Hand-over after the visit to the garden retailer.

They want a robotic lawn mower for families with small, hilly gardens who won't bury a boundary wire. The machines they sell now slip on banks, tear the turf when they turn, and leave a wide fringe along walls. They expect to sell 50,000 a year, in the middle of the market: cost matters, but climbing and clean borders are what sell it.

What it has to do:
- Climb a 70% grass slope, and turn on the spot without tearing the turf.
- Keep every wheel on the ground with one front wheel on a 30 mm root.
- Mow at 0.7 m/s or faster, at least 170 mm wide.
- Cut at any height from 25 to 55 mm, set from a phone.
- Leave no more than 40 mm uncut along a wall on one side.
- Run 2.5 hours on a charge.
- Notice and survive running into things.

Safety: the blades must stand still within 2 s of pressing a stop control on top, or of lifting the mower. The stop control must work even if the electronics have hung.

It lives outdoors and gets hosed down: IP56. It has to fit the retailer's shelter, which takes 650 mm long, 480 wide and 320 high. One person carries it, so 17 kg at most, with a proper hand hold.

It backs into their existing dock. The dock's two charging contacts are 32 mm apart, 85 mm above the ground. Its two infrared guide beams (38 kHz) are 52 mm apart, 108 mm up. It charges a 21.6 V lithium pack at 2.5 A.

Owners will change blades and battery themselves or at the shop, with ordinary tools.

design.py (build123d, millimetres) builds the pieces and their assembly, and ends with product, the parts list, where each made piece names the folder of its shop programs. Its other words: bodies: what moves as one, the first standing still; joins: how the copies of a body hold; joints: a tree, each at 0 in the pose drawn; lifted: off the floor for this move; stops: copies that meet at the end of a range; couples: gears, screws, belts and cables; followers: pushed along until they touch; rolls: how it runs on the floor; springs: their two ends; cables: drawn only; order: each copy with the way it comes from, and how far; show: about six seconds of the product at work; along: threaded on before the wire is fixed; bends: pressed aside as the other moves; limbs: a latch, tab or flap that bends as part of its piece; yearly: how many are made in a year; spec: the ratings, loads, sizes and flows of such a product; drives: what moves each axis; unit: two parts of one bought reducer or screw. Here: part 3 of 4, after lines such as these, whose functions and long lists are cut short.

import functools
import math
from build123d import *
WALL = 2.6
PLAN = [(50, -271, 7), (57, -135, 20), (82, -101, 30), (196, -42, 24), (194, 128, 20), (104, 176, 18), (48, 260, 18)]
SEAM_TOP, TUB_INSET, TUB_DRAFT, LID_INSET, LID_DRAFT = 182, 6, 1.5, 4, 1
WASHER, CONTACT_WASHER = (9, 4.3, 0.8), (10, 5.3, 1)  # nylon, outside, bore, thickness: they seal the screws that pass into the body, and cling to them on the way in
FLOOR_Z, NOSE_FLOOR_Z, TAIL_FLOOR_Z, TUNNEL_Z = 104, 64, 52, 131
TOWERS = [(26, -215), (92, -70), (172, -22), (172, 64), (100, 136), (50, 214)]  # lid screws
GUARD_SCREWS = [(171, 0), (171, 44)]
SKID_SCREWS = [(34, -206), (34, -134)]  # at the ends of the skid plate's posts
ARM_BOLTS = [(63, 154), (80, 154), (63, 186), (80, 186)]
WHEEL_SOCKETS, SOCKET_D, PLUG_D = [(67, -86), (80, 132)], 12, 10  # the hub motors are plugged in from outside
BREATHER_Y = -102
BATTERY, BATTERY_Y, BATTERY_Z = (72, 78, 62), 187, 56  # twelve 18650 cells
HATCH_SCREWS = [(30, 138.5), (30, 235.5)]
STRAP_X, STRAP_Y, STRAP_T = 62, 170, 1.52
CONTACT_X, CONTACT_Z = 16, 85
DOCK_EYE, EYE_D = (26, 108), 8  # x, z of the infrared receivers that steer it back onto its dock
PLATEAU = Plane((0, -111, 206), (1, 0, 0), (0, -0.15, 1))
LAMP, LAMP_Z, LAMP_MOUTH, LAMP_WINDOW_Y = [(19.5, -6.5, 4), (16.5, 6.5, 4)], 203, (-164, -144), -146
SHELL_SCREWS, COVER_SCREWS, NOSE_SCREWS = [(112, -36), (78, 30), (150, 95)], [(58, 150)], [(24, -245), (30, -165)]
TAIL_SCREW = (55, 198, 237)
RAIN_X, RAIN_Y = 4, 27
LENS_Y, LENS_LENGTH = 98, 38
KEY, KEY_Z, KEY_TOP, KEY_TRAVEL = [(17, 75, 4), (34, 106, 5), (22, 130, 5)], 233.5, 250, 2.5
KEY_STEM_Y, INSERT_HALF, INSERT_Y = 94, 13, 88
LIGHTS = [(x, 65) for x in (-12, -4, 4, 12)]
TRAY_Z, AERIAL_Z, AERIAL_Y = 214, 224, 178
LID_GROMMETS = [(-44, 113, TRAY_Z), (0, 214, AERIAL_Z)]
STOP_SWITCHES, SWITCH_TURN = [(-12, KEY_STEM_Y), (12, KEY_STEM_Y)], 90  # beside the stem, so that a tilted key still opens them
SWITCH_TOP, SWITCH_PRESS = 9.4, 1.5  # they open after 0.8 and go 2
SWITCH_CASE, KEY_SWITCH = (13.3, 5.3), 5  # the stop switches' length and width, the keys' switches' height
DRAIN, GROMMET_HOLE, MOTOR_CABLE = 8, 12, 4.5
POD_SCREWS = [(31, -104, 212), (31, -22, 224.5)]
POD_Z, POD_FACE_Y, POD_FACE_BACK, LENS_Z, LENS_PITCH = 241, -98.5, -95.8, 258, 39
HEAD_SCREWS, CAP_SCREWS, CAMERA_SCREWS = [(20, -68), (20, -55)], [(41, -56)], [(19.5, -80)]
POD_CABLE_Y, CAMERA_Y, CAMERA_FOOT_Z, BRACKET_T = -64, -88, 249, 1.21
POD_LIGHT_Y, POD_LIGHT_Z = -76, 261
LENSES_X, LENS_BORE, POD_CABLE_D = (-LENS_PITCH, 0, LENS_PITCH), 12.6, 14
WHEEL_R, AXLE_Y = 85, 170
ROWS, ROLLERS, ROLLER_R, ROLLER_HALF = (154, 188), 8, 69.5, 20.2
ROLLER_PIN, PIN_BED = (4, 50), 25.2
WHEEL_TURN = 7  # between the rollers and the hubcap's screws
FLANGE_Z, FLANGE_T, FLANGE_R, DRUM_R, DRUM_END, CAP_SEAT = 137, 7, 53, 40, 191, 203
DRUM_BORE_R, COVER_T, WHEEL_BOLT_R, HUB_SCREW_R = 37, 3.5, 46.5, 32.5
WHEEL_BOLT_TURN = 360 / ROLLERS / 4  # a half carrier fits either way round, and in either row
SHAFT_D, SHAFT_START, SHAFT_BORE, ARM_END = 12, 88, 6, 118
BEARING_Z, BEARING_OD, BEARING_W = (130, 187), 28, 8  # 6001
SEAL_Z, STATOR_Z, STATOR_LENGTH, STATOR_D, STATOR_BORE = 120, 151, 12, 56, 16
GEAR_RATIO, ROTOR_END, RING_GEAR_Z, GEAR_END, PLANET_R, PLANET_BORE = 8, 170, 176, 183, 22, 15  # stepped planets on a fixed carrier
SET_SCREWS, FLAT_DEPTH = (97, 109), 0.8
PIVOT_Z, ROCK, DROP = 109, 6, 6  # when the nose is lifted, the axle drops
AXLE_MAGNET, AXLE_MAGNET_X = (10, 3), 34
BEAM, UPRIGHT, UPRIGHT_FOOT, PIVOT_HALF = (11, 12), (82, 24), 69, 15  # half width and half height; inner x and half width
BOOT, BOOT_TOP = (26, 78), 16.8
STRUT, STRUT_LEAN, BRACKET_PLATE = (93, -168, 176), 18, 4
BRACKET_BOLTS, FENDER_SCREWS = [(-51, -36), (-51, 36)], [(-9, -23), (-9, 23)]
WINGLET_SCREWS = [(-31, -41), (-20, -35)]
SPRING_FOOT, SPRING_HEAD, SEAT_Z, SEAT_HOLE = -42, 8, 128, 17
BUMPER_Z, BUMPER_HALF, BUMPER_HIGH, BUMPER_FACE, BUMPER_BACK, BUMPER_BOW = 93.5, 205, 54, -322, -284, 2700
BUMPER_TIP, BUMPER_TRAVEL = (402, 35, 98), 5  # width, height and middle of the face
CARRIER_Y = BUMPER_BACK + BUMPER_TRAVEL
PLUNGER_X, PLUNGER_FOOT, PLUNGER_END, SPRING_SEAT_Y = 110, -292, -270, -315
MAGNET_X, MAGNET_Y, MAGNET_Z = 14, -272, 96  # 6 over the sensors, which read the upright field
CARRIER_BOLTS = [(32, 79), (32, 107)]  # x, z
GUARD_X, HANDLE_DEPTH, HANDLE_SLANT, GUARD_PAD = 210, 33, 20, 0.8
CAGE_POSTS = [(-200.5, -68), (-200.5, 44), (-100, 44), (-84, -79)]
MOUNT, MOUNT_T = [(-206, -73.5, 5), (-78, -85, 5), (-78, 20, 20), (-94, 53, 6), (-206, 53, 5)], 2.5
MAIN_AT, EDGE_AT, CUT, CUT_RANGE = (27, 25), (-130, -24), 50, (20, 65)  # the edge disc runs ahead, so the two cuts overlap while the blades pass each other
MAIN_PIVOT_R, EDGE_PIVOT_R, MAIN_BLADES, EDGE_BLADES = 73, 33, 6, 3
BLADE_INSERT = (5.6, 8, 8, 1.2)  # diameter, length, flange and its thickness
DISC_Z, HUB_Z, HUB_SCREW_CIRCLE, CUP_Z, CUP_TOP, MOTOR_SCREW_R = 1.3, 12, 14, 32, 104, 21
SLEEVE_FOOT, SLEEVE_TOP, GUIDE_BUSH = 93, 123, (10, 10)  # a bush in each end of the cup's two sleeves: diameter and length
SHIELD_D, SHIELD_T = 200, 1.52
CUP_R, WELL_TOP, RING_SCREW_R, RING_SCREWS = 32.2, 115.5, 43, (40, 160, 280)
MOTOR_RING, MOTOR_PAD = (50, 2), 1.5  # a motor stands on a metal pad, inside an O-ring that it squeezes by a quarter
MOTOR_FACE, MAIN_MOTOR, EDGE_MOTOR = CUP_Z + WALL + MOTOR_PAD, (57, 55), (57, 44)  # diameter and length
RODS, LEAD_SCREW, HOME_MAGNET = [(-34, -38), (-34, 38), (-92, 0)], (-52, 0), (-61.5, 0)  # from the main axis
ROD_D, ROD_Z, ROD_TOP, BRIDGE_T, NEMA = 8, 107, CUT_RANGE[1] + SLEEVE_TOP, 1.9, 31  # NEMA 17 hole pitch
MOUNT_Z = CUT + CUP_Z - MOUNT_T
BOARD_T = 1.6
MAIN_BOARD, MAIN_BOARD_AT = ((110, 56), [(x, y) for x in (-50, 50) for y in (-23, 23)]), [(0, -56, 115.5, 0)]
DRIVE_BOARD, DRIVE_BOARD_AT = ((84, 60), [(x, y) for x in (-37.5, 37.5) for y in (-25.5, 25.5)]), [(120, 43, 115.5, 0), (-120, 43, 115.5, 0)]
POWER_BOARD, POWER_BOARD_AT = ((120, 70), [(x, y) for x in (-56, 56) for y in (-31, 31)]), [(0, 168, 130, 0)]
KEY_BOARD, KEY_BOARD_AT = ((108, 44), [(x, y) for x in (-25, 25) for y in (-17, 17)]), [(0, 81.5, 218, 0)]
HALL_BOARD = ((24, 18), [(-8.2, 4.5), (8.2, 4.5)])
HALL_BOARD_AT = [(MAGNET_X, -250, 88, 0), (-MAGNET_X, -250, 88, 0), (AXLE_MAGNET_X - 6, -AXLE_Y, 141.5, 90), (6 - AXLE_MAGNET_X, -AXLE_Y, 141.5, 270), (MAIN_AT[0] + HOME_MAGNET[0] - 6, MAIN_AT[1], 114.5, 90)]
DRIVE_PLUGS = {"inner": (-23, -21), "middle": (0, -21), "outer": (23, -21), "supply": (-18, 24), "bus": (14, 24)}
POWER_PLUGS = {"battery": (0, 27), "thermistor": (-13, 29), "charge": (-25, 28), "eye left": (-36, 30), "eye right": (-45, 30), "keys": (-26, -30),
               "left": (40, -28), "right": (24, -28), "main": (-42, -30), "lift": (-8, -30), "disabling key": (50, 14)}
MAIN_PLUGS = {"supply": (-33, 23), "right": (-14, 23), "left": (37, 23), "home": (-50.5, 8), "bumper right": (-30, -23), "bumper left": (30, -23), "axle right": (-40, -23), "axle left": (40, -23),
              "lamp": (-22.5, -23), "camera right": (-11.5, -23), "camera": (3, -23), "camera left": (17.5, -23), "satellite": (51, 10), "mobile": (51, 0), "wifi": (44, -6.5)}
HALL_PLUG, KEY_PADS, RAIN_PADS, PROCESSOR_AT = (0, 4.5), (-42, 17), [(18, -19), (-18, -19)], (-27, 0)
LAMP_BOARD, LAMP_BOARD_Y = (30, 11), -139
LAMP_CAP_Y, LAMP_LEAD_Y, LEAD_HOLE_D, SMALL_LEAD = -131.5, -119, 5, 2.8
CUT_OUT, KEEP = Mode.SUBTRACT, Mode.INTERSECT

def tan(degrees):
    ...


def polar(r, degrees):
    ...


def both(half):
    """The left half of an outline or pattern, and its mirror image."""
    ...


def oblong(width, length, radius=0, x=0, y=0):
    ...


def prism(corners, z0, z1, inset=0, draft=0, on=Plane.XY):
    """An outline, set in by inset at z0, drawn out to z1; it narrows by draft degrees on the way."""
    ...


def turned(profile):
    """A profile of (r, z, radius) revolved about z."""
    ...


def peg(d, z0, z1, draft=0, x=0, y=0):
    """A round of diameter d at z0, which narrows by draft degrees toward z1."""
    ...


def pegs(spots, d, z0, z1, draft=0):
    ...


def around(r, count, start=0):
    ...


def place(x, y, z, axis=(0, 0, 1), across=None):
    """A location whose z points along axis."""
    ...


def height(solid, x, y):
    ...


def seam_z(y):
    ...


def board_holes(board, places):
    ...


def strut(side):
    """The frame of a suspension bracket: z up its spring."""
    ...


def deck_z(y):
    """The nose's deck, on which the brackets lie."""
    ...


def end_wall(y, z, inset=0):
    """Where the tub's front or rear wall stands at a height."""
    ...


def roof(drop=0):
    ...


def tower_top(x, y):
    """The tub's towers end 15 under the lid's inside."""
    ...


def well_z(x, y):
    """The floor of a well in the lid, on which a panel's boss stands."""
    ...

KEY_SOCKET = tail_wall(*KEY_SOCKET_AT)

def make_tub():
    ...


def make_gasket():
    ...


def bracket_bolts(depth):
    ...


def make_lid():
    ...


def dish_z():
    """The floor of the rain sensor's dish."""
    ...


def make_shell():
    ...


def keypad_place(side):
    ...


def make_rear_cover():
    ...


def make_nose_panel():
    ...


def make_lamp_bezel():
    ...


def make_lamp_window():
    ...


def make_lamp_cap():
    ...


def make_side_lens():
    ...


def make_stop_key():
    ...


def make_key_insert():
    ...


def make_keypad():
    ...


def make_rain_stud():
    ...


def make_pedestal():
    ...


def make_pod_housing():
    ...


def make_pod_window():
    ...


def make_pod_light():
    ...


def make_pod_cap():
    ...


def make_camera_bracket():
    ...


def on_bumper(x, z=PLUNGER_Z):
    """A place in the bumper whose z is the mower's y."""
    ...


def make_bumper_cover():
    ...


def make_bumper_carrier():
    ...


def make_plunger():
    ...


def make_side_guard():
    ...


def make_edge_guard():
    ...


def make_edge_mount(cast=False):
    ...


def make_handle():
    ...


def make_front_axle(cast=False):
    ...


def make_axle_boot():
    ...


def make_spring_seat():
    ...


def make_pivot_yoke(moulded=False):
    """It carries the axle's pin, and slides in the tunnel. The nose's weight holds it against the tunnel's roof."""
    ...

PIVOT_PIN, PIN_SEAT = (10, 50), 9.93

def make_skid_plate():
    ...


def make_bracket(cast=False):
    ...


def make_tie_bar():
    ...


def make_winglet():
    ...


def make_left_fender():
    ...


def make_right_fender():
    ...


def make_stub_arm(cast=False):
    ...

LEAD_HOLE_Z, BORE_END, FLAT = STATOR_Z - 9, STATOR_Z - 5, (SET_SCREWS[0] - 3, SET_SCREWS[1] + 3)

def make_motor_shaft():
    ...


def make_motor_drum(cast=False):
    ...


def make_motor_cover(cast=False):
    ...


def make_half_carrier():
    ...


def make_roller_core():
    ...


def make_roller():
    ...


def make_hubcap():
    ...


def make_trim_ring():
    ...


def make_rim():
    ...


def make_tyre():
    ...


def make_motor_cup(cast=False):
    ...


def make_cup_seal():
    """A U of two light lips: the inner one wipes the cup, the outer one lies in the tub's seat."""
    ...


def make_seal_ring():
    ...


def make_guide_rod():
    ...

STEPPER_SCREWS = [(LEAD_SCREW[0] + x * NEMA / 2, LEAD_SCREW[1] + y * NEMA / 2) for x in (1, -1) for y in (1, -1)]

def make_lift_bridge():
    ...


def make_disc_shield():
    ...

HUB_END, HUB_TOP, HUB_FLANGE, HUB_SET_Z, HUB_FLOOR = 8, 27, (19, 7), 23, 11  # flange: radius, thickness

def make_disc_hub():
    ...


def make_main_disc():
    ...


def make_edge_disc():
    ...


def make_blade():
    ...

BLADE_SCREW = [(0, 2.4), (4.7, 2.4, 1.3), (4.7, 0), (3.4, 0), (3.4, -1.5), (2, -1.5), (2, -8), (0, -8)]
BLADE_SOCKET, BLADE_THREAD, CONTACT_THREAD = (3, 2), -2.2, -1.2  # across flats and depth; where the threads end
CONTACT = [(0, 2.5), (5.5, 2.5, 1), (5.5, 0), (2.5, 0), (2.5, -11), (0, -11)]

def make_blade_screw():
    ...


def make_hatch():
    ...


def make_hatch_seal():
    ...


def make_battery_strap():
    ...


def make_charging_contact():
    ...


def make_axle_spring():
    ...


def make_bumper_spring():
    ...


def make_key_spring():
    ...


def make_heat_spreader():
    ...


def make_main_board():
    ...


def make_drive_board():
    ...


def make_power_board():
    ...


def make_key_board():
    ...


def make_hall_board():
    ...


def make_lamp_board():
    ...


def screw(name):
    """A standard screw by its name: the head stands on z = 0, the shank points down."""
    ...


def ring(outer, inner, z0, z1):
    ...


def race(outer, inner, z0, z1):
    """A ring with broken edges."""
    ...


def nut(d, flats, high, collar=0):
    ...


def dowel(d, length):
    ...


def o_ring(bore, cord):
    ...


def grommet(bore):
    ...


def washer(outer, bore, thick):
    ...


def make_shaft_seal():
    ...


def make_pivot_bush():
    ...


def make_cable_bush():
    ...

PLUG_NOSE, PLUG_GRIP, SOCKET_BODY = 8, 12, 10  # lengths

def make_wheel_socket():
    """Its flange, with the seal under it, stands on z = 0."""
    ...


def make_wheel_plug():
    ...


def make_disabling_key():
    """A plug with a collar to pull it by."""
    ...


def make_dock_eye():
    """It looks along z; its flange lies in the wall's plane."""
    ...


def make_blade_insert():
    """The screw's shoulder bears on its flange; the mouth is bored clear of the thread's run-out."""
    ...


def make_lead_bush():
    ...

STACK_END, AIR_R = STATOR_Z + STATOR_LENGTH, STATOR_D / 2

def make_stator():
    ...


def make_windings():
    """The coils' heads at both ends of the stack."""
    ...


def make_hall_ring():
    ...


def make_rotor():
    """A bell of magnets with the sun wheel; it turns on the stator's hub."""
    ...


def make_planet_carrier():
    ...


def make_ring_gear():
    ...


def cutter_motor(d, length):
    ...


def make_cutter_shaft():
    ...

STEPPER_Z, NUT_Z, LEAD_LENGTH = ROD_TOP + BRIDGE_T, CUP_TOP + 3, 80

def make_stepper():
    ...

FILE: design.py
def make_lead_screw():
    return turned([(0, 6.8), (4, 6.8), (4, 0.8 - LEAD_LENGTH), (3.2, -LEAD_LENGTH), (0, -LEAD_LENGTH)])


def make_lead_nut():
    with BuildPart() as made:
        add(turned([(4, -11.5), (5.1, -11.5), (5.1, 0), (11, 0), (11, 3.5), (4, 3.5)]))
        add(pegs([(0, 8), (0, -8)], 3, 0, 4), mode=CUT_OUT)
    return made.part


def make_battery():
    with BuildPart() as pack:
        add(prism(oblong(*BATTERY[:2], 6), 0, BATTERY[2]))
        fillet(pack.edges().group_by(Axis.Z)[-1], 2)
    return pack.part


def make_camera():
    """Its axis is z, and it looks down it; the holder's face is at z = 0."""
    with BuildPart() as camera:
        add(prism(oblong(15, 15, 1), 0, 7))
        add(turned([(0, 0), (5, 0), (5, -9.6), (4, -9.6), (3.6, -9), (0, -9.8)]))
    return camera.part


def make_switch_case():
    with BuildPart() as case:
        add(prism(oblong(*SWITCH_CASE, 0.4), 0, 7))
        add(peg(1.7, 3.5, 8), mode=CUT_OUT)
    return case.part


def slab(width, length, high, radius=1):
    return prism(oblong(width, length, radius), 0, high)


# Where the copies stand. Wheels count front left, front right, rear left, rear right.
SIDES = (1, -1)
WHEELS = [place(0, y, WHEEL_R, (side, 0, 0), (0, side, 0)) for y in (-AXLE_Y, AXLE_Y) for side in SIDES]
HUBS = [wheel * Rot(Z=-side * WHEEL_TURN) for wheel, side in zip(WHEELS, SIDES * 2)]
CAPS = [hub * Rot(Z=WHEEL_TURN) for hub in HUBS]
ROW_PLACES = [hub * Pos(Z=z) * Rot(Z=turn) for hub in HUBS[:2] for z, turn in zip(ROWS, (180 / ROLLERS, 0))]
ROLLER_PLACES = [row * Rot(Z=360 * k / ROLLERS) * place(ROLLER_R, 0, 0, (0, 1, 0)) for row in ROW_PLACES for k in range(ROLLERS)]
MAIN, EDGE = Pos(*MAIN_AT, CUT), Pos(*EDGE_AT, CUT)
BLADE_PLACES = [disc_at * Rot(Z=360 * k / count) * Pos(r, 0) for disc_at, r, count in ((MAIN, MAIN_PIVOT_R, MAIN_BLADES), (EDGE, EDGE_PIVOT_R, EDGE_BLADES)) for k in range(count)]
OVER = Rot(X=180)
BOOTS = [Pos(0, -AXLE_Y, PIVOT_Z) * Rot(Z=turn) for turn in (0, 180)]
CONTACTS = [place(x, end_wall(PLAN[-1][1], CONTACT_Z), CONTACT_Z, (0, 1, -tan(TUB_DRAFT))) for x in (CONTACT_X, -CONTACT_X)]
EYES = [place(x, end_wall(PLAN[-1][1], z), z, (0, 1, 0)) for x, z in both([DOCK_EYE])]
SOCKETS = [Pos(side * x, y, FLOOR_Z + WALL) for x, y in WHEEL_SOCKETS for side in SIDES]
PLUGS = [at * Pos(Z=-PLUG_NOSE - 0.6) for at in SOCKETS]
CARRIER_SEATS = [place(x, end_wall(PLAN[0][1], z), z, (0, -1, -tan(TUB_DRAFT))) for x, z in both(CARRIER_BOLTS)]
FLANK, LENS_AT_Z = (PLAN[3][0] - PLAN[4][0]) / (PLAN[4][1] - PLAN[3][1]), seam_z(LENS_Y) + 5  # the flank's slope in plan

LENS_X = PLAN[3][0] - FLANK * (LENS_Y - PLAN[3][1]) - LID_INSET - (LENS_AT_Z - 150) * tan(LID_DRAFT)
LENSES = [Plane((side * LENS_X, LENS_Y, LENS_AT_Z), (-side * (FLANK + 0.205 * tan(LID_DRAFT)), 1, 0.205), (side, FLANK, tan(LID_DRAFT))).location for side in SIDES]
SEATS = [board_holes(*pair) for pair in ((MAIN_BOARD, MAIN_BOARD_AT), (DRIVE_BOARD, DRIVE_BOARD_AT), (POWER_BOARD, POWER_BOARD_AT), (HALL_BOARD, HALL_BOARD_AT), (KEY_BOARD, KEY_BOARD_AT))]
KEY_BOARD_TOP = KEY_BOARD_AT[0][2] + BOARD_T
PROCESSOR = Pos(*MAIN_BOARD_AT[0][:3]) * Pos(*PROCESSOR_AT, BOARD_T)

SCREWS = {
    "Lid screw": "TAPPING 4.2x16", "Panel screw": "TAPPING 3.5x13", "Board screw": "TAPPING 2.9x9.5", "Ring screw": "TAPPING 2.9x9.5",
    "Strap screw": "TAPPING 2.9x9.5", "Pod screw": "TAPPING 2.9x9.5", "Camera screw": "TAPPING 2.2x6.5", "Guard screw": "TAPPING 4.2x13", "Skid screw": "TAPPING 4.2x16", "Plunger screw": "TAPPING 4.2x16",
    "Pedestal screw": "ISO7380 M4x12", "Tail screw": "ISO7380 M4x12", "Fender screw": "ISO7380 M4x12", "Winglet screw": "ISO7380 M3x6", "Bracket bolt": "ISO7380 M4x12", "Carrier bolt": "ISO7380 M4x12",
    "Arm bolt": "ISO4762 M5x12", "Shaft set screw": "ISO4026 M5x10", "Cover screw": "ISO4762 M3x10", "Omni bolt": "ISO4762 M4x60", "Rim bolt": "ISO4762 M4x8", "Hubcap screw": "ISO7380 M4x10",
    "Main motor screw": "ISO7380 M4x12", "Edge motor screw": "ISO7380 M4x12", "Hub set screw": "ISO4026 M4x6", "Hub screw": "ISO7380 M4x10", "Disc screw": "ISO7380 M4x10",
    "Bridge screw": "ISO7380 M4x10", "Stepper screw": "ISO7380 M3x6", "Lead nut screw": "ISO7380 M3x6", "Hatch screw": "ISO7380 M4x10", "Seat screw": "ISO7380 M4x16",
    "Rod screw": "ISO7380 M4x12", "Cage screw": "ISO7380 M4x12"}


def screws(name, places):
    return [at * screw(SCREWS[name]) for at in places]


def copies(piece, places):
    return [at * piece for at in places]


def on_washers(places):
    return [at * Pos(Z=WASHER[2]) for at in places]


def on_wheels(spots, z, wheels=HUBS):
    return [wheel * Pos(x, y, z) for wheel in wheels for x, y in spots]


def on_boards(places):
    return [Pos(x, y, z) * Rot(Z=turn) for x, y, z, turn in places]


def from_below(spots, z):
    return [Pos(x, y, z(x, y) if callable(z) else z) * OVER for x, y in both(spots)]


if __name__ == "__main__":
    lid_seats, nut_seats = from_below(TOWERS, lambda x, y: tower_top(x, y) - WALL), [at * Pos(Z=-WALL) * OVER for at in CARRIER_SEATS]
    panel_seats = from_below(SHELL_SCREWS + COVER_SCREWS + NOSE_SCREWS, lambda x, y: well_z(x, y) - WALL)
    rod_seats = [Pos(*MAIN_AT) * Pos(x, y, FLOOR_Z) * OVER for x, y in RODS]
    assembly = Compound(children=[
        make_tub(),  # Tub-1
        make_gasket(),  # Gasket-1
        make_lid(),  # Lid-1
        *screws("Lid screw", on_washers(lid_seats)),  # Lid screw
        make_shell(),  # Shell-1
        make_rear_cover(),  # Rear cover-1
        make_nose_panel(),  # Nose panel-1
        *screws("Panel screw", on_washers(panel_seats)),  # Panel screw
        *screws("Tail screw", [Pos(*at) for at in both([TAIL_SCREW])]),  # Tail screw
        *copies(peg(1.95, -16, 0), [Pos(x, y, height(roof(), x, y) - 0.6) for x, y in LIGHTS]),  # Light pipe
        *copies(ring(5, 4, -6, 0), [Pos(x, y, z - 5.5) for x, y, z in both([TAIL_SCREW])] + [Pos(x, y, z - 6) for x, y, z in both(POD_SCREWS)] + from_below(HATCH_SCREWS, TAIL_FLOOR_Z)),  # Insert M4
        *copies(make_rain_stud(), [Pos(side * RAIN_X, RAIN_Y, dish_z()) for side in SIDES]),  # Rain stud
        *copies(make_side_lens(), LENSES),  # Side lens
        make_lamp_bezel(),  # Lamp bezel-1
        make_lamp_window(),  # Lamp window-1
        place(0, LAMP_BOARD_Y + BOARD_T, LAMP_Z, (0, -1, 0)) * make_lamp_board(),  # Lamp board-1
        make_lamp_cap(),  # Lamp cap-1
        make_stop_key(),  # Stop key-1
        make_key_insert(),  # Key insert-1
        Pos(0, KEY_STEM_Y, TRAY_Z) * make_key_spring(),  # Key spring-1
        *copies(make_keypad(), [keypad_place(side) for side in SIDES]),  # Keypad
        *copies(make_key_board(), on_boards(KEY_BOARD_AT)),  # Key board
        *copies(make_switch_case(), [Pos(x, y, KEY_BOARD_TOP) * Rot(Z=SWITCH_TURN) for x, y in STOP_SWITCHES]),  # Stop switch
        *copies(peg(1.6, 6, SWITCH_TOP), [Pos(x, y, KEY_BOARD_TOP) for x, y in STOP_SWITCHES]),  # Switch plunger
        Pos(0, AERIAL_Y, AERIAL_Z) * slab(45, 45, 7, 4),  # Satellite aerial-1
        *copies(slab(10, 40, 0.6), [Pos(side * 32, AERIAL_Y, AERIAL_Z) for side in SIDES]),  # Radio aerial
        make_pedestal(),  # Pedestal-1
        *screws("Pedestal screw", [Pos(*at) for at in both(POD_SCREWS)]),  # Pedestal screw
        make_pod_housing(),  # Pod housing-1
        make_pod_window(),  # Pod window-1
        *copies(make_pod_light(), [place(side * 53.7, POD_LIGHT_Y, POD_LIGHT_Z, (side, 0, 0), (0, side, 0)) for side in SIDES]),  # Pod light
        make_pod_cap(),  # Pod cap-1
        *screws("Pod screw", from_below(CAP_SCREWS, 259) + from_below(HEAD_SCREWS, POD_Z - 2.8)),  # Pod screw
        make_camera_bracket(),  # Camera bracket-1
        *copies(make_camera(), [place(x, CAMERA_Y + BRACKET_T, LENS_Z, (0, 1, 0)) for x in reversed(LENSES_X)]),  # Camera
        *screws("Camera screw", [Pos(x, y, CAMERA_FOOT_Z + BRACKET_T) for x, y in both(CAMERA_SCREWS)]),  # Camera screw
        *copies(make_bracket(), [strut(1), strut(-1) * Rot(Z=180)]),  # Bracket
        *screws("Bracket bolt", bracket_bolts(0)),  # Bracket bolt
        *copies(nut(4, 7, 3.2, 1.8), on_washers(nut_seats)),  # Lock nut
        *copies(make_tie_bar(), [strut(0) * Pos(0, v, -BRACKET_PLATE - WALL) for _, v in BRACKET_BOLTS]),  # Tie bar
        strut(1) * make_left_fender(),  # Left fender-1
        strut(-1) * make_right_fender(),  # Right fender-1
        *screws("Fender screw", [strut(side) * Pos(side * u, v, 4) for side in SIDES for u, v in FENDER_SCREWS]),  # Fender screw
        *copies(make_winglet(), [strut(side) * Pos(Z=-BRACKET_PLATE - 1.3) * Rot(Y=90 - 90 * side) for side in SIDES]),  # Winglet
        *screws("Winglet screw", [strut(side) * Pos(side * u, v, -BRACKET_PLATE - 2.6) * OVER for side in SIDES for u, v in WINGLET_SCREWS]),  # Winglet screw
        *copies(make_axle_spring(), [strut(side) * Pos(Z=SPRING_FOOT) for side in SIDES]),  # Axle spring
        Pos(Y=-AXLE_Y) * make_front_axle(),  # Front axle-1
        *copies(make_spring_seat(), [strut(side) for side in SIDES]),  # Spring seat
        *screws("Seat screw", [strut(side) * Pos(Z=SPRING_FOOT) for side in SIDES]),  # Seat screw
        *copies(make_axle_boot(), BOOTS),  # Axle boot
        *copies(peg(AXLE_MAGNET[0], 0, AXLE_MAGNET[1]), [at * Pos(AXLE_MAGNET_X, 0, BOOT_TOP - AXLE_MAGNET[1]) for at in BOOTS]),  # Axle magnet
        *copies(make_pivot_bush(), [place(0, -AXLE_Y + way * PIVOT_HALF, PIVOT_Z, (0, way, 0)) for way in SIDES]),  # Pivot bush
        place(0, -AXLE_Y - PIVOT_PIN[1] / 2, PIVOT_Z, (0, 1, 0)) * dowel(*PIVOT_PIN),  # Pivot pin-1
        Pos(Y=-AXLE_Y) * make_pivot_yoke(),  # Pivot yoke-1
        make_skid_plate(),  # Skid plate-1
        *screws("Skid screw", from_below(SKID_SCREWS, NOSE_FLOOR_Z - 3)),  # Skid screw
        *copies(make_stub_arm(), [Pos(Y=AXLE_Y) * Rot(Z=turn) for turn in (0, 180)]),  # Stub arm
        *copies(ring(6, 5, -8, 0), from_below(ARM_BOLTS, FLOOR_Z)),  # Insert M5
        *screws("Arm bolt", from_below(ARM_BOLTS, FLOOR_Z - 5)),  # Arm bolt
        *copies(make_motor_shaft(), WHEELS),  # Motor shaft
        *screws("Shaft set screw", [wheel * place(0, FLAT_DEPTH - SHAFT_D / 2 - 10, z, (0, -1, 0)) for wheel in WHEELS for z in SET_SCREWS]),  # Shaft set screw
        *copies(make_cable_bush(), WHEELS),  # Cable bush
        *copies(make_lead_bush(), [wheel * place(0, 0, LEAD_HOLE_Z, (0, -1, 0)) for wheel in WHEELS] + [place(0, LAMP_CAP_Y - 4, LAMP_Z, (0, 1, 0)), Pos(0, LAMP_LEAD_Y, deck_z(LAMP_LEAD_Y) - 6.8)]),  # Lead bush
        *copies(make_stator(), WHEELS),  # Stator
        *copies(make_windings(), WHEELS),  # Windings
        *copies(make_hall_ring(), WHEELS),  # Hall ring
        *copies(make_rotor(), WHEELS),  # Rotor
        *copies(make_planet_carrier(), WHEELS),  # Planet carrier
        *copies(make_ring_gear(), WHEELS),  # Ring gear
        *copies(race(17.1, SHAFT_D, 0, BEARING_W), [wheel * Pos(Z=z) for wheel in WHEELS for z in BEARING_Z]),  # Bearing inner ring
        *copies(race(BEARING_OD, 17.6, 0, BEARING_W), [wheel * Pos(Z=z) for wheel in WHEELS for z in BEARING_Z]),  # Bearing outer ring
        *copies(make_shaft_seal(), on_wheels([(0, 0)], SEAL_Z)),  # Shaft seal
        *copies(o_ring(71, 2), on_wheels([(0, 0)], FLANGE_Z - FLANGE_T + 3.35)),  # Cover O-ring
        *copies(make_motor_drum(), HUBS),  # Motor drum
        *copies(make_motor_cover(), HUBS),  # Motor cover
        *screws("Cover screw", [at * OVER for at in on_wheels(around(WHEEL_BOLT_R, 4, WHEEL_BOLT_TURN + 45), FLANGE_Z - FLANGE_T - COVER_T)]),  # Cover screw
        *copies(make_half_carrier(), [row * turn for row in ROW_PLACES for turn in (OVER, Pos())]),  # Half carrier
        *copies(dowel(*ROLLER_PIN), [at * Pos(Z=-ROLLER_PIN[1] / 2) for at in ROLLER_PLACES]),  # Roller pin
        *copies(make_roller_core(), ROLLER_PLACES),  # Roller core
        *copies(make_roller(), ROLLER_PLACES),  # Roller
        *screws("Omni bolt", on_wheels(around(WHEEL_BOLT_R, 4, WHEEL_BOLT_TURN), ROWS[1] + 2.5, HUBS[:2])),  # Omni bolt
        *copies(make_rim(), HUBS[2:]),  # Rim
        *copies(make_tyre(), HUBS[2:]),  # Tyre
        *screws("Rim bolt", on_wheels(around(WHEEL_BOLT_R, 4, WHEEL_BOLT_TURN), FLANGE_Z + 3, HUBS[2:])),  # Rim bolt
        *copies(make_hubcap(), CAPS),  # Hubcap
        *copies(make_trim_ring(), CAPS),  # Trim ring
        *screws("Hubcap screw", on_wheels(around(HUB_SCREW_R, 6), CAP_SEAT + 2.5, CAPS)),  # Hubcap screw
        make_bumper_carrier(),  # Bumper carrier-1
        *screws("Carrier bolt", [at * Pos(Z=3) for at in CARRIER_SEATS]),  # Carrier bolt
        make_bumper_cover(),  # Bumper cover-1
        *copies(make_plunger(), [on_bumper(side * PLUNGER_X) for side in SIDES]),  # Plunger
        *screws("Plunger screw", [on_bumper(side * PLUNGER_X) * Pos(Z=PLUNGER_FOOT + 5.5) for side in SIDES]),  # Plunger screw
        *copies(make_bumper_spring(), [on_bumper(side * PLUNGER_X) * Pos(Z=SPRING_SEAT_Y) for side in SIDES]),  # Bumper spring
        *copies(peg(6, 0, 3), [on_bumper(side * MAGNET_X, MAGNET_Z) * Pos(Z=MAGNET_Y - 3) for side in SIDES] + [MAIN * Pos(*HOME_MAGNET, CUP_TOP - 0.2)]),  # Magnet
        make_side_guard(),  # Side guard-1
        make_handle(),  # Handle-1
        make_edge_mount(),  # Edge mount-1
        make_edge_guard(),  # Edge guard-1
        *screws("Cage screw", [Pos(x, y, MOUNT_Z - 3) * OVER for x, y in CAGE_POSTS]),  # Cage screw
        *screws("Guard screw", from_below(GUARD_SCREWS, FLOOR_Z - GUARD_PAD - WALL)),  # Guard screw
        *copies(make_guide_rod(), [Pos(*MAIN_AT) * Pos(x, y, ROD_Z) for x, y in RODS]),  # Guide rod
        *screws("Rod screw", on_washers(rod_seats)),  # Rod screw
        Pos(*MAIN_AT, WELL_TOP) * make_cup_seal(),  # Cup seal-1
        *copies(o_ring(*MOTOR_RING), [at * Pos(Z=MOTOR_FACE - MOTOR_PAD / 2) for at in (MAIN, EDGE)]),  # Motor O-ring
        Pos(*MAIN_AT, WELL_TOP) * make_seal_ring(),  # Seal ring-1
        *screws("Ring screw", [Pos(*MAIN_AT) * Pos(*polar(RING_SCREW_R, a), WELL_TOP + 2.5) for a in RING_SCREWS]),  # Ring screw
        MAIN * make_motor_cup(),  # Motor cup-1
        *copies(ring(GUIDE_BUSH[0], ROD_D + 0.05, 0, GUIDE_BUSH[1]), [MAIN * Pos(x, y, z) for z in (SLEEVE_FOOT, SLEEVE_TOP - GUIDE_BUSH[1]) for x, y in RODS[:2]]),  # Guide bush
        Pos(*MAIN_AT, ROD_TOP) * make_lift_bridge(),  # Lift bridge-1
        *screws("Bridge screw", [Pos(*MAIN_AT) * Pos(x, y, STEPPER_Z) for x, y in RODS]),  # Bridge screw
        Pos(*MAIN_AT) * Pos(*LEAD_SCREW, STEPPER_Z) * make_stepper(),  # Lift stepper-1
        Pos(*MAIN_AT) * Pos(*LEAD_SCREW, STEPPER_Z) * make_lead_screw(),  # Lead screw-1
        MAIN * Pos(*LEAD_SCREW, NUT_Z) * make_lead_nut(),  # Lead nut-1
        *screws("Stepper screw", [Pos(*MAIN_AT) * Pos(x, y, ROD_TOP) * OVER for x, y in STEPPER_SCREWS]),  # Stepper screw
        *screws("Lead nut screw", [MAIN * Pos(LEAD_SCREW[0], y, CUP_TOP) * OVER for y in (8, -8)]),  # Lead nut screw
        MAIN * cutter_motor(*MAIN_MOTOR),  # Main motor-1
        MAIN * make_cutter_shaft(),  # Main motor shaft-1
        MAIN * Pos(Z=CUP_Z - SHIELD_T) * make_disc_shield(),  # Disc shield-1
        *screws("Main motor screw", [MAIN * Pos(x, y, CUP_Z - SHIELD_T) * OVER for x, y in around(MOTOR_SCREW_R, 4, 45)]),  # Main motor screw
        EDGE * cutter_motor(*EDGE_MOTOR),  # Edge motor-1
        EDGE * make_cutter_shaft(),  # Edge motor shaft-1
        *screws("Edge motor screw", [EDGE * Pos(x, y, CUP_Z - MOUNT_T) * OVER for x, y in around(MOTOR_SCREW_R, 4, 45)]),  # Edge motor screw
        *copies(make_disc_hub(), [MAIN, EDGE]),  # Disc hub
        *screws("Hub set screw", [at * place(9.5, 0, HUB_SET_Z, (1, 0, 0)) for at in (MAIN, EDGE)]),  # Hub set screw
        *screws("Hub screw", [at * Pos(Z=8) * OVER for at in (MAIN, EDGE)]),  # Hub screw
        MAIN * make_main_disc(),  # Main disc-1
        EDGE * make_edge_disc(),  # Edge disc-1
        *screws("Disc screw", [at * Pos(x, y, HUB_Z - 3) * OVER for at in (MAIN, EDGE) for x, y in around(HUB_SCREW_CIRCLE, 3, 60)]),  # Disc screw
        *copies(make_blade_insert(), [at * Pos(Z=DISC_Z) for at in BLADE_PLACES]),  # Blade insert
        *copies(make_blade(), BLADE_PLACES),  # Blade
        *copies(make_blade_screw(), [at * Pos(Z=DISC_Z - 1.5) * OVER for at in BLADE_PLACES]),  # Blade screw
        Pos(0, BATTERY_Y, BATTERY_Z) * make_battery(),  # Battery-1
        Pos(0, STRAP_Y, BATTERY_Z + BATTERY[2]) * make_battery_strap(),  # Battery strap-1
        *screws("Strap screw", [Pos(side * STRAP_X, STRAP_Y, BATTERY_Z + BATTERY[2] + STRAP_T) for side in SIDES]),  # Strap screw
        make_hatch(),  # Hatch-1
        make_hatch_seal(),  # Hatch seal-1
        *screws("Hatch screw", from_below(HATCH_SCREWS, TAIL_FLOOR_Z - 3.6)),  # Hatch screw
        *copies(washer(*CONTACT_WASHER), CONTACTS),  # Contact washer
        *copies(make_charging_contact(), [at * Pos(Z=CONTACT_WASHER[2]) for at in CONTACTS]),  # Charging contact
        *copies(nut(5, 8, 4.7), [at * Pos(Z=-WALL) * OVER for at in CONTACTS]),  # Contact nut
        *copies(make_dock_eye(), EYES),  # Dock eye
        *copies(make_wheel_socket(), SOCKETS),  # Wheel socket
        *copies(nut(SOCKET_D, 15, 3), [at * Pos(Z=-WALL) * OVER for at in [*SOCKETS, KEY_SOCKET]]),  # Socket nut
        *copies(make_wheel_plug(), PLUGS),  # Wheel plug
        KEY_SOCKET * make_wheel_socket(),  # Key socket-1
        KEY_SOCKET * Pos(Z=-PLUG_NOSE - 0.6) * make_disabling_key(),  # Disabling key-1
        *copies(grommet(8), [*[Pos(*at) for at in LID_GROMMETS], PLATEAU.location * Pos(Y=47.3)]),  # Lid grommet
        peg(19, NOSE_FLOOR_Z - 0.5, NOSE_FLOOR_Z, 0, 0, BREATHER_Y),  # Breather-1
        *copies(make_main_board(), on_boards(MAIN_BOARD_AT)),  # Main board
        PROCESSOR * slab(23, 23, 2.4, 0.5),  # Vision processor-1
        PROCESSOR * Pos(Z=2.4) * make_heat_spreader(),  # Heat spreader-1
        *copies(make_drive_board(), on_boards(DRIVE_BOARD_AT)),  # Drive board
        *copies(make_power_board(), on_boards(POWER_BOARD_AT)),  # Power board
        *copies(make_hall_board(), on_boards(HALL_BOARD_AT)),  # Hall board
        *screws("Board screw", [Pos(x, y, z + BOARD_T) for seats in SEATS for x, y, z in seats]),  # Board screw
        *copies(washer(*WASHER), lid_seats + panel_seats + nut_seats + rod_seats),  # Sealing washer
    ])


def numbered(name, first, last=None):
    """Copies 1 to first, or first to last."""
    return [f"{name}-{k}" for k in (range(first, last + 1) if last else range(1, first + 1))]


def share(name, each, k):
    """The copies that belong to the k-th of several like groups."""
    return numbered(name, each * k + 1, each * (k + 1))


def spot(at):
    return [round(v, 2) for v in at.position]


def way(at, along=(0, 0, 1)):
    return [round(v, 4) for v in (at * Pos(*along)).position - at.position]


def made(material, finish, *names, **more):
    return {name: {"folder": name.lower().replace(" ", "_"), "material": material, "finish": finish, **more} for name in names}


def unit(bought, material, finish, grams, **more):
    return {"bought": bought, "material": material, "finish": finish, "grams": grams, **more}


def tapped(d, pitch, spots, z0, z1, male=False):
    return [{"male": male, "d": d, "pitch": pitch, "from": [x, y, z0], "to": [x, y, z1]} for x, y, *_ in spots]


def put(names, come=(0, 0, 1), travel=160, **more):
    return {"put": [names] if isinstance(names, str) else names, "from": list(come), "travel": travel, **more}


def group(name, steps, come=(0, 0, 1), travel=160):
    return [{"group": name, "steps": [{"put": steps[0]["put"]}, *steps[1:]]}, put("@" + name, come, travel)]


def cable(d, corners, moving="frame", count=0, finish="black rubber"):
    """A cable along straight legs with bends of 3.2 d; its first count corners move with another body."""
    corners = [Vector(c) for c in corners]
    legs = [(b - a).normalized() for a, b in zip(corners, corners[1:])]
    points = [(0, corners[0], legs[0])]
    for k, (corner, come, go) in enumerate(zip(corners[1:], legs, legs[1:]), 1):
        back = 3.2 * d * tan(come.get_angle(go) / 2)
        points += [(k, corner - come * back, come), (k, corner + go * back, go)]
    points.append((len(corners), corners[-1], legs[-1]))
    return {"d": d, "finish": finish, "through": [[moving if k < count else "frame", [round(v, 2) for v in at], [round(v, 3) for v in heading]] for k, at, heading in points]}


def cores(d, corners, colours=("red", "black")):
    """Wires side by side."""
    shifts = [Vector(1, 0.6) * 1.2 * d * (k - (len(colours) - 1) / 2) for k in range(len(colours))]
    return [cable(d, [Vector(c) + shift for c in corners], finish=colour + " rubber") for shift, colour in zip(shifts, colours)]


def plug(board_at, where, lane=None):
    """A plug on a board, or the point over it at the height of a cable's lane."""
    return tuple((on_boards([board_at])[0] * Pos(*where, BOARD_T)).position)[:2] + (lane or board_at[2] + BOARD_T,)


def down_to(board_at, where, lane):
    return [plug(board_at, where, lane), plug(board_at, where)]


def up_from(board_at, where, lane):
    return down_to(board_at, where, lane)[::-1]


def to_main(name, lane):
    return down_to(MAIN_BOARD_AT[0], MAIN_PLUGS[name], lane)


def to_power(name, lane):
    return down_to(POWER_BOARD_AT[0], POWER_PLUGS[name], lane)


def slack(start, bight, lane, end):
    """A loop of spare lead: it runs out from start to bight in one lane, and back to its plug in a lower one."""
    return [(*start, lane), (*bight, lane), (*bight, end[0][2]), *end]


def wheel_cables(k):
    """A hub motor's lead to its plug under the floor, and the socket's lead to the drive board."""
    side, front, (x, y, z) = SIDES[k % 2], k < 2, PLUGS[k].position
    axle, end = -AXLE_Y if front else AXLE_Y, z - PLUG_GRIP
    socket = DRIVE_PLUGS["inner" if front == (side > 0) else "outer"]
    return [cable(MOTOR_CABLE, [(side * LEAD_HOLE_Z, axle, WHEEL_R), (side * 60, axle, WHEEL_R), (x, y, end - 22), (x, y, end)], "axle", 2 * front),
            cable(MOTOR_CABLE, [(x, y, FLOOR_Z + WALL + SOCKET_BODY), (x, y, 158), *down_to(DRIVE_BOARD_AT[k % 2], socket, 158)])]


def stator_lead(k):
    corners = [(WHEELS[k] * Pos(0, y, z)).position for y, z in ((-21, STATOR_Z - 6.1), (-21, LEAD_HOLE_Z - 4), (-11, LEAD_HOLE_Z), (0, LEAD_HOLE_Z), (0, LEAD_HOLE_Z - 8))]
    return cable(0.8, corners, "axle", 9 * (k < 2), "red plastic")


def wheel_steps(k):
    out, inward, n = way(WHEELS[k]), way(WHEELS[k], (0, 0, -1)), k + 1
    bearing = lambda b: [f"Bearing inner ring-{b}", f"Bearing outer ring-{b}"]
    steps = [put(f"Motor shaft-{n}"), put(f"Lead bush-{n}", DOWN, 20), put([f"{name}-{n}" for name in HUB_MOTOR_PARTS], out),
             *group(f"motor drum {n}", [put(f"Motor drum-{n}"), put(bearing(2 * n), inward)], out),
             *group(f"motor cover {n}", [put(f"Motor cover-{n}"), put(f"Shaft seal-{n}", inward), put(bearing(2 * n - 1), out), put(f"Cover O-ring-{n}", out)], inward), put(share("Cover screw", 4, k), inward)]
    if k < 2:
        for row in (2 * k, 2 * k + 1):
            steps.append(put(f"Half carrier-{2 * row + 1}", out))
            for r in range(ROLLERS * row + 1, ROLLERS * (row + 1) + 1):
                along = way(ROLLER_PLACES[r - 1])
                steps += group(f"roller {r}", [put(f"Roller core-{r}"), put(f"Roller-{r}", along, 60), put(f"Roller pin-{r}", along, 60)], out)
            steps.append(put(f"Half carrier-{2 * row + 2}", out))
        steps.append(put(share("Omni bolt", 4, k), out))
    else:
        steps += [put(f"Rim-{k - 1}", out), put(share("Rim bolt", 4, k - 2), out), put(f"Tyre-{k - 1}", out)]
    steps += [put(f"Hubcap-{n}", out), put(f"Trim ring-{n}", out), put(share("Hubcap screw", 6, k), out)]
    # The lead's plug goes through the arm ahead of the shaft; the slit bush is laid round the lead behind it
    return [*group(WHEEL_NAMES[k], steps, out), put(share("Shaft set screw", 2, k), DOWN),
            {"put": [f"Cable bush-{n}"], "path": [[10 * v for v in inward], [0, 0, -80]]}, put(f"Wheel plug-{n}", DOWN)]


def disc_steps(k, name, blades):
    fit = lambda piece: [f"{piece}-{b}" for b in blades]
    return [put(f"Disc hub-{k + 1}", DOWN), {"put": [f"Hub set screw-{k + 1}"], "path": [[17, 0, 0], [0, 0, -80]]}, put(f"Hub screw-{k + 1}", DOWN),
            *group(name.lower(), [put(name + "-1"), put(fit("Blade insert"), DOWN), put(fit("Blade"), DOWN), put(fit("Blade screw"), DOWN)], DOWN), put(share("Disc screw", 3, k), DOWN)]


DOWN, FRONT, REAR = (0, 0, -1), (0, -1, 0), (0, 1, 0)
WHEEL_NAMES = ["front left wheel", "front right wheel", "rear left wheel", "rear right wheel"]
STRUT_UP, STRUT_DOWN = way(strut(1)), way(strut(1), DOWN)
HUB_MOTOR = f"frameless outer-rotor motor with planetary reducer {GEAR_RATIO}:1, 74 x 42, 21.6 V 45 W, 3.4 N m at 90 rpm, Hall sensors"
HUB_MOTOR_PARTS = ("Stator", "Windings", "Hall ring", "Rotor", "Planet carrier", "Ring gear")
CUTTER, EDGE_CUTTER = "sealed brushless motor 57 x 55, 21.6 V 88 W, 3000 rpm, Hall sensors", "sealed brushless motor 57 x 44, 21.6 V 40 W, 3500 rpm, Hall sensors"
LIFT_MOTOR, SWITCH = "lead screw stepper motor 17 x 23, Tr8 x 2, 80 long", "sealed snap-action switch, normally closed, 2 A 30 V, 13.3 long, 2 mm travel, 3 pins at 5.08 for boards"
MOTOR_THREADS, SHAFT_THREAD = tapped(4, 0.7, around(MOTOR_SCREW_R, 4, 45), MOTOR_FACE, MOTOR_FACE + 9), tapped(4, 0.7, [(0, 0)], 11, 20)
BLADE_COUNT, ROLLER_COUNT = MAIN_BLADES + EDGE_BLADES, len(ROLLER_PLACES)
DISCS = (("main disc", "Main", range(1, MAIN_BLADES + 1)), ("edge disc", "Edge", range(MAIN_BLADES + 1, BLADE_COUNT + 1)))

POD_LANE, SIGNAL_LANE, LIFT_LANE, HALL_CORES, XT30_CORES = 163, 142, STEPPER_Z + 6, ("red", "black", "yellow"), ("black", "red")
SLACK_LANE = 182

product = {
    "name": "Four-wheel-drive robotic lawn mower",
    "yearly": 50000,
    "pieces": {
        **made("PC-ABS", "#1d1d1f plastic", "Tub", "Lid", "Hatch"),
        **made("ASA", "#f1f1f1 plastic", "Shell", "Nose panel", "Bumper cover", "Pod cap", "Trim ring"),
        **made("ASA", "#d6d6d6 plastic", "Winglet"),
        **made("ASA", "#9a9b9d plastic", "Rear cover"),
        **made("ASA", "#2b2b2d plastic", "Hubcap", "Lamp bezel", "Lamp cap"),
        **made("PC-ABS", "#7c7e81 plastic", "Pedestal", "Pod housing"),
        **made("PC", "#8e1c22 plastic", "Stop key"),
        **made("PC", "#e0141a plastic", "Side lens"),  # it and the pod lights have no lamps behind them
        **made("PC", "#18181a plastic", "Key insert", "Pod window"),
        **made("PC", "clear", "Lamp window", "Pod light", "Left fender", "Right fender"),
        **made("PP", "#262628 plastic", "Side guard"),
        **made("PP", "#d9b800 plastic", "Handle"),
        **made("PA6-GF30", "#2a2a2c plastic", "Half carrier", "Rim", "Main disc", "Edge disc", "Seal ring", "Pivot yoke", "Bumper carrier", "Edge guard"),
        **made("PA6-GF30", "#6d6f72 plastic", "Skid plate"),
        **made("PA6", "#2a2a2c plastic", "Roller core"),
        **made("acetal (POM)", "#303032 plastic", "Plunger", "Spring seat"),
        **made("rubber NR", "black rubber", "Roller", "Tyre"),
        **made("rubber EPDM", "black rubber", "Axle boot", "Cup seal"),
        **made("silicone", "light grey rubber", "Keypad"),
        **made("aluminium A380", "#8d8f92 paint", "Bracket"),
        **made("aluminium A380", "#3c3d3f paint", "Front axle", "Stub arm", "Motor drum", "Motor cover", "Motor cup", "Edge mount"),
        **made("aluminium 6061-T6", "aluminium", "Disc hub"),
        **made("aluminium 6063-T6", "aluminium", "Heat spreader"),
        **made("aluminium 5052-H32", "aluminium", "Camera bracket", "Disc shield"),
        **made("stainless steel 303", "stainless steel", "Motor shaft", "Guide rod"),
        **made("stainless steel 420", "stainless steel", "Blade"),
        **made("stainless steel 304", "stainless steel", "Blade screw", threads=tapped(4, 0.7, [(0, 0)], BLADE_THREAD, BLADE_SCREW[-1][1], True)),
        **made("mild steel S235", "zinc steel", "Tie bar"),
        **made("galvanised steel DX51D", "zinc steel", "Lift bridge", "Battery strap"),
        **made("brass C260", "nickel", "Rain stud"),
        **made("brass C260", "nickel", "Charging contact", threads=tapped(5, 0.8, [(0, 0)], CONTACT_THREAD, CONTACT[-1][1], True)),
        **made("spring steel", "red paint", "Axle spring"),
        **made("stainless steel 304", "stainless steel", "Bumper spring", "Key spring"),
        **made("FR4", "green", "Main board", "Drive board", "Power board", "Key board", "Hall board", "Lamp board"),
        **{name: {"bought": size, "finish": "stainless steel"} for name, size in SCREWS.items()},
        "Insert M4": {"bought": "INSERT M4x6"}, "Insert M5": {"bought": "INSERT M5x8"},
        "Blade insert": unit("flanged heat-set insert M4 x 8, flange 8", "brass", "brass", 1.1, threads=tapped(4, 0.7, [(0, 0)], BLADE_INSERT[3], BLADE_INSERT[1])),
        "Lock nut": {"bought": "ISO10511 M4"}, "Contact nut": {"bought": "ISO4032 M5"},
        "Sealing washer": {"bought": "NYLON M4"}, "Contact washer": {"bought": "NYLON M5"},
        "Gasket": unit("closed-cell silicone sponge cord 3 x 3, 1500 long, ends bonded", "silicone foam", "grey rubber", 6),
        "Hatch seal": unit("closed-cell silicone sponge cord 3 x 3, 315 long, ends bonded", "silicone foam", "grey rubber", 1),
        "Light pipe": unit("round light pipe 2 x 16", "PC", "clear", 0.06),
        "Roller pin": {"bought": "ISO2338 4x50", "finish": "stainless steel"}, "Pivot pin": {"bought": "ISO2338 10x50", "finish": "stainless steel"},
        "Bearing inner ring": unit("BEARING 6001-2RS", "bearing steel", "steel", 7), "Bearing outer ring": unit("BEARING 6001-2RS", "bearing steel", "steel", 15),  # clearance C3
        "Cover O-ring": {"bought": "ORING 71x2"}, "Motor O-ring": {"bought": "ORING 50x2"}, "Magnet": {"bought": "MAGNET 6x3"}, "Axle magnet": {"bought": "MAGNET 10x3"},
        "Shaft seal": unit("rotary shaft seal 12 x 22 x 7, type A, nbr", "rubber", "black rubber", 4.1),
        "Pivot bush": unit("flanged plain bush 10 x 12 x 10, flange 18, plastic", "filled pa6 with solid lubricant", "dark grey plastic", 0.7),
        "Guide bush": unit("plain bush 8 x 10 x 10, plastic", "filled pa6 with solid lubricant", "dark grey plastic", 0.4),
        "Wheel socket": unit("keyed panel socket M12 x 1, 3 poles of 5 A and 5 for signals, IP67, with flange seal and lead", "pbt", "black plastic", 3, threads=tapped(SOCKET_D, 1, [(0, 0)], -1, -PLUG_NOSE - 0.6, True)),
        "Socket nut": unit("panel nut M12 x 1, 15 across flats, 3 high", "brass", "nickel", 2.2, threads=tapped(SOCKET_D, 1, [(0, 0)], 0, 3)),
        "Wheel plug": unit("keyed push-in plug 10 across, 3 poles of 5 A and 5 for signals, IP67, moulded on the motor's lead", "pbt", "black plastic", 2),
        "Key socket": unit("panel socket M12 x 1, 4 poles, keyed unlike the wheels' sockets, IP67 also when open, with flange seal and lead", "pbt", "black plastic", 3, threads=tapped(SOCKET_D, 1, [(0, 0)], -1, -PLUG_NOSE - 0.6, True)),
        "Disabling key": unit("push-in link plug for the key socket, two separate links, IP67, with a 16 mm pull collar", "pbt", "red plastic", 3),
        "Dock eye": unit("potted infrared receiver 38 kHz, 3.3 V, 8 mm barrel, with lead", "epoxy", "black plastic", 1),
        "Lid grommet": unit("rubber grommet for a 12 mm hole, 12 x 8, 2.6 mm panel", "rubber", "black rubber", 1, flexible=True),
        "Breather": unit("self-adhesive breather vent 19 mm, IP67", "membrane on a polyester film", "black plastic", 0.2),
        "Cable bush": unit("slit rubber cable bush 10.5 x 4.5 x 7", "rubber", "black rubber", 0.7, flexible=True),
        "Lead bush": unit("silicone lead bush 5 x 2.8 x 6", "silicone", "black rubber", 0.1, flexible=True),
        "Stator": unit(HUB_MOTOR, "laminated silicon steel", "steel", 145),
        "Windings": unit(HUB_MOTOR, "copper, potted", "copper", 75),
        "Hall ring": unit(HUB_MOTOR, "glass-epoxy board", "green", 6),
        "Rotor": unit(HUB_MOTOR, "steel with neodymium magnets", "nickel", 170),
        "Planet carrier": unit(HUB_MOTOR, "sintered steel, hardened", "steel", 105),
        "Ring gear": unit(HUB_MOTOR, "sintered steel, hardened", "steel", 130),
        "Main motor": unit(CUTTER, "aluminium, steel and copper", "aluminium", 485, threads=MOTOR_THREADS),
        "Main motor shaft": unit(CUTTER, "stainless steel 420", "steel", 24, threads=SHAFT_THREAD),
        "Edge motor": unit(EDGE_CUTTER, "aluminium, steel and copper", "aluminium", 380, threads=MOTOR_THREADS),
        "Edge motor shaft": unit(EDGE_CUTTER, "stainless steel 420", "steel", 24, threads=SHAFT_THREAD),
        "Lift stepper": unit(LIFT_MOTOR, "laminated steel", "black paint", 130, threads=tapped(3, 0.5, oblong(NEMA, NEMA), 0, 4.5)),
        "Lead screw": unit(LIFT_MOTOR, "stainless steel 304", "rolled steel", 28, threads=tapped(8, 2, [(0, 0)], -3, -LEAD_LENGTH, True)),
        "Lead nut": unit(LIFT_MOTOR, "brass", "brass", 14, threads=tapped(8, 2, [(0, 0)], 3.5, -11.5) + tapped(3, 0.5, [(0, 8), (0, -8)], 0, 3.5)),
        "Battery": unit("lithium-ion battery pack 6S2P, 21.6 V 6.1 Ah, with protection board, 30 A fuse, thermistor lead and XT60 socket", "cased 18650 cells", "blue plastic", 720),
        "Camera": unit("potted camera module 2 MP, IP67, 3.3 V, MIPI, 10 mm lens", "glass and plastics", "black plastic", 5),  # the pod sheds rain and drains, but is not sealed
        "Stop switch": unit(SWITCH, "pbt", "black plastic", 0.5), "Switch plunger": unit(SWITCH, "pbt", "red plastic", 0.01),
        "Satellite aerial": unit("ceramic GNSS patch antenna 45 x 45, L1 and L5, self-adhesive", "ceramic", "beige plastic", 55),
        "Radio aerial": unit("flexible antenna 40 x 10 for 4G or Wi-Fi, self-adhesive", "polyimide", "black plastic", 1),
        "Vision processor": unit("vision processor with stacked memory and its own regulators, BGA 23 x 23, 1.8 V 3 W", "silicon on laminate", "black plastic", 3),
    },
    "bodies": {
        "frame": ["Tub-1"],
        "yoke": ["Pivot yoke-1", "Pivot pin-1"],
        "axle": ["Front axle-1", *numbered("Spring seat", 2), *numbered("Seat screw", 2), *numbered("Cable bush", 2), *numbered("Lead bush", 2), *numbered("Axle boot", 2), *numbered("Axle magnet", 2), *numbered("Pivot bush", 2), *numbered("Shaft set screw", 4), *numbered("Bearing inner ring", 4),
                 *[copy for name in ("Motor shaft", "Stator", "Windings", "Hall ring", "Planet carrier") for copy in numbered(name, 2)]],
        **{wheel: [*[f"{name}-{k + 1}" for name in ("Motor drum", "Motor cover", "Ring gear", "Shaft seal", "Cover O-ring", "Hubcap", "Trim ring")],
                   *share("Bearing outer ring", 2, k), *share("Cover screw", 4, k), *share("Hubcap screw", 6, k),
                   *([*share("Half carrier", 4, k), *share("Roller pin", 2 * ROLLERS, k), *share("Omni bolt", 4, k)] if k < 2 else [f"Rim-{k - 1}", f"Tyre-{k - 1}", *share("Rim bolt", 4, k - 2)])]
           for k, wheel in enumerate(WHEEL_NAMES)},
        **{f"rotor {k}": [f"Rotor-{k}"] for k in range(1, 5)},
        **{f"roller {r}": [f"Roller core-{r}", f"Roller-{r}"] for r in range(1, ROLLER_COUNT + 1)},
        "carriage": ["Motor cup-1", "Main motor-1", "Disc shield-1", "Lead nut-1", "Magnet-3", "Motor O-ring-1", *numbered("Guide bush", 4), *numbered("Lead nut screw", 2), *numbered("Main motor screw", 4)],
        "lead screw": ["Lead screw-1"],
        **{body: [f"{name} disc-1", f"{name} motor shaft-1", f"Disc hub-{k + 1}", f"Hub set screw-{k + 1}", f"Hub screw-{k + 1}", *share("Disc screw", 3, k),
                  *[f"Blade screw-{b}" for b in blades], *[f"Blade insert-{b}" for b in blades]] for k, (body, name, blades) in enumerate(DISCS)},
        **{f"blade {b}": [f"Blade-{b}"] for b in range(1, BLADE_COUNT + 1)},
        "bumper": ["Bumper cover-1", *numbered("Plunger", 2), *numbered("Plunger screw", 2), *numbered("Magnet", 2)],
        "stop key": ["Stop key-1", "Key insert-1"],
        **{f"stop switch {k}": [f"Switch plunger-{k}"] for k in (1, 2)},
    },
    # Machine screws and set screws come with a locking patch, which also seals their threads.
    "joins": [
        *[[copy, "Lid-1", "press"] for copy in numbered("Insert M4", 6)],
        *[[copy, "Tub-1", "press"] for copy in [*numbered("Insert M4", 7, 10), *numbered("Insert M5", 8)]], ["Breather-1", "Tub-1", "glue"],
        *[[f"Blade insert-{b}", f"{name} disc-1", "press"] for _, name, blades in DISCS for b in blades],
        *[[copy, "Shell-1", "glue"] for copy in numbered("Rain stud", 2)],
        *[[copy, "Front axle-1", "press"] for copy in numbered("Pivot bush", 2) + numbered("Cable bush", 2)],
        *[[f"Cable bush-{n + 2}", f"Stub arm-{n}", "press"] for n in (1, 2)],
        *[[copy, "Front axle-1", "glue"] for copy in numbered("Axle boot", 2)],
        *[join for n in (1, 2) for join in ([f"Magnet-{n}", "Bumper cover-1", "glue"], [f"Axle magnet-{n}", f"Axle boot-{n}", "glue"], [f"Axle spring-{n}", f"Bracket-{n}", "press"], [f"Dock eye-{n}", "Tub-1", "glue"])],
        ["Pivot pin-1", "Pivot yoke-1", "press"], *[[copy, "Motor cup-1", "press"] for copy in numbered("Guide bush", 4)],
        *[[copy, "Lid-1", "glue"] for copy in [*numbered("Side lens", 2), *numbered("Radio aerial", 2), "Satellite aerial-1", *numbered("Tie bar", 2)]],
        *[[copy, "Rear cover-1", "glue"] for copy in numbered("Light pipe", 4)],
        ["Lamp bezel-1", "Nose panel-1", "glue"], ["Lamp window-1", "Lamp bezel-1", "glue"], ["Lamp board-1", "Lamp bezel-1", "glue"], ["Lamp cap-1", "Lamp board-1", "glue"],
        ["Lead bush-5", "Lamp cap-1", "press"], ["Lead bush-6", "Lid-1", "press"],
        *[[copy, "Pod housing-1", "glue"] for copy in ["Pod window-1", *numbered("Pod light", 2)]],
        *[[copy, "Camera bracket-1", "glue"] for copy in numbered("Camera", 3)],
        *[[copy, "Key board-1", "solder"] for copy in numbered("Stop switch", 2)],
        ["Key insert-1", "Stop key-1", "glue"], ["Handle-1", "Side guard-1", "weld"], ["Disabling key-1", "Key socket-1", "press"],
        ["Vision processor-1", "Main board-1", "solder"], ["Heat spreader-1", "Vision processor-1", "glue"],
        *[join for n in range(1, 5) for join in (
            [f"Stator-{n}", f"Motor shaft-{n}", "press"], [f"Lead bush-{n}", f"Motor shaft-{n}", "press"], [f"Ring gear-{n}", f"Motor drum-{n}", "glue"], [f"Shaft seal-{n}", f"Motor cover-{n}", "press"], [f"Trim ring-{n}", f"Hubcap-{n}", "glue"],
            [f"Planet carrier-{n}", f"Motor shaft-{n}", "press"], [f"Wheel plug-{n}", f"Wheel socket-{n}", "press"],
            [f"Bearing outer ring-{2 * n - 1}", f"Motor cover-{n}", "press"], [f"Bearing outer ring-{2 * n}", f"Motor drum-{n}", "press"])],
        *[[f"Tyre-{n}", f"Rim-{n}", "press"] for n in (1, 2)],
        *[[f"Roller-{r}", f"Roller core-{r}", "overmould"] for r in range(1, ROLLER_COUNT + 1)],
    ],
    "joints": [
        {"name": "drop", "type": "slide", "on": "frame", "moves": "yoke", "at": [0, -AXLE_Y, PIVOT_Z], "axis": [0, 0, 1], "range": [-DROP, 0], "lifted": True},
        {"name": "axle", "type": "hinge", "on": "yoke", "moves": "axle", "at": [0, -AXLE_Y, PIVOT_Z], "axis": [0, 1, 0], "range": [-ROCK, ROCK], "lifted": True},
        *[{"name": wheel, "type": "hinge", "on": "axle" if k < 2 else "frame", "moves": wheel, "at": spot(WHEELS[k] * Pos(Z=sum(ROWS) / 2)), "axis": [1, 0, 0]} for k, wheel in enumerate(WHEEL_NAMES)],
        *[{"name": f"rotor {k + 1}", "type": "hinge", "on": "axle" if k < 2 else "frame", "moves": f"rotor {k + 1}", "at": spot(at * Pos(Z=STACK_END + 2)), "axis": [1, 0, 0]} for k, at in enumerate(WHEELS)],
        *[{"name": f"roller {r}", "type": "hinge", "on": WHEEL_NAMES[(r - 1) // (2 * ROLLERS)], "moves": f"roller {r}", "at": spot(at), "axis": way(at)} for r, at in enumerate(ROLLER_PLACES, 1)],
        {"name": "lift", "type": "slide", "on": "frame", "moves": "carriage", "at": spot(MAIN * Pos(RODS[0][0], 0, CUP_TOP)), "axis": [0, 0, 1], "range": [z - CUT for z in CUT_RANGE]},
        {"name": "lead screw", "type": "hinge", "on": "frame", "moves": "lead screw", "at": spot(Pos(*MAIN_AT) * Pos(*LEAD_SCREW, STEPPER_Z)), "axis": [0, 0, 1]},
        {"name": "main disc", "type": "hinge", "on": "carriage", "moves": "main disc", "at": spot(MAIN * Pos(Z=MOTOR_FACE)), "axis": [0, 0, 1]},
        {"name": "edge disc", "type": "hinge", "on": "frame", "moves": "edge disc", "at": spot(EDGE * Pos(Z=MOTOR_FACE)), "axis": [0, 0, 1]},
        *[{"name": f"blade {b}", "type": "hinge", "on": body, "moves": f"blade {b}", "at": spot(BLADE_PLACES[b - 1]), "axis": [0, 0, 1]} for body, _, blades in DISCS for b in blades],
        {"name": "bumper", "type": "slide", "on": "frame", "moves": "bumper", "at": [0, CARRIER_Y, BUMPER_Z], "axis": [0, 1, 0], "range": [0, BUMPER_TRAVEL]},
        {"name": "stop key", "type": "slide", "on": "frame", "moves": "stop key", "at": [0, KEY_STEM_Y, KEY_Z], "axis": [0, 0, -1], "range": [0, KEY_TRAVEL]},
        *[{"name": f"stop switch {k}", "type": "slide", "on": "frame", "moves": f"stop switch {k}", "at": [x, y, KEY_BOARD_TOP + 7], "axis": [0, 0, -1], "range": [0, 2]} for k, (x, y) in enumerate(STOP_SWITCHES, 1)],
    ],
    "stops": [
        {"joint": "drop", "at": 0, "between": ["Pivot yoke-1", "Tub-1"]}, {"joint": "drop", "at": -DROP, "between": ["Front axle-1", "Skid plate-1"]},
        {"joint": "axle", "at": -ROCK, "between": ["Axle boot-1", "Tub-1"]}, {"joint": "axle", "at": ROCK, "between": ["Axle boot-2", "Tub-1"]},
        {"joint": "lift", "at": CUT_RANGE[0] - CUT, "between": ["Motor cup-1", "Tub-1"]}, {"joint": "lift", "at": CUT_RANGE[1] - CUT, "between": ["Motor cup-1", "Lift bridge-1"]},
        {"joint": "bumper", "at": 0, "between": ["Plunger-1", "Bumper carrier-1"]}, {"joint": "bumper", "at": BUMPER_TRAVEL, "between": ["Bumper cover-1", "Bumper carrier-1"]},
        {"joint": "stop key", "at": 0, "between": ["Stop key-1", "Rear cover-1"]}, {"joint": "stop key", "at": KEY_TRAVEL, "between": ["Stop key-1", "Lid-1"]},
    ],
    "couples": [{"follows": "lead screw", "drive": "lift", "ratio": -180, "between": ["Lead screw-1", "Lead nut-1"], "unit": True},
                *[{"follows": f"rotor {k}", "drive": wheel, "ratio": -GEAR_RATIO, "between": [f"Rotor-{k}", f"Ring gear-{k}"], "unit": True} for k, wheel in enumerate(WHEEL_NAMES, 1)]],
    "followers": [{"joint": f"stop switch {k}", "between": [f"Switch plunger-{k}", "Stop key-1"], "toward": -1} for k in (1, 2)],
    "bends": [["Cup seal-1", "Motor cup-1"]],
    "limbs": [{"name": f"key {2 * k + n + 1}", "of": f"Keypad-{k + 1}", "box": [[along * 8 - 6.3, -3.8, KEY_BOARD_TOP + KEY_SWITCH], [along * 8 + 6.3, 3.8, 240]],
               "at": spot(keypad_place(side) * Pos(along * 14.3, 0, KEY_Z - 0.5)), "axis": way(keypad_place(side), (0, -along, 0)), "range": [0, 5]} for k, side in enumerate(SIDES) for n, along in enumerate(SIDES)],
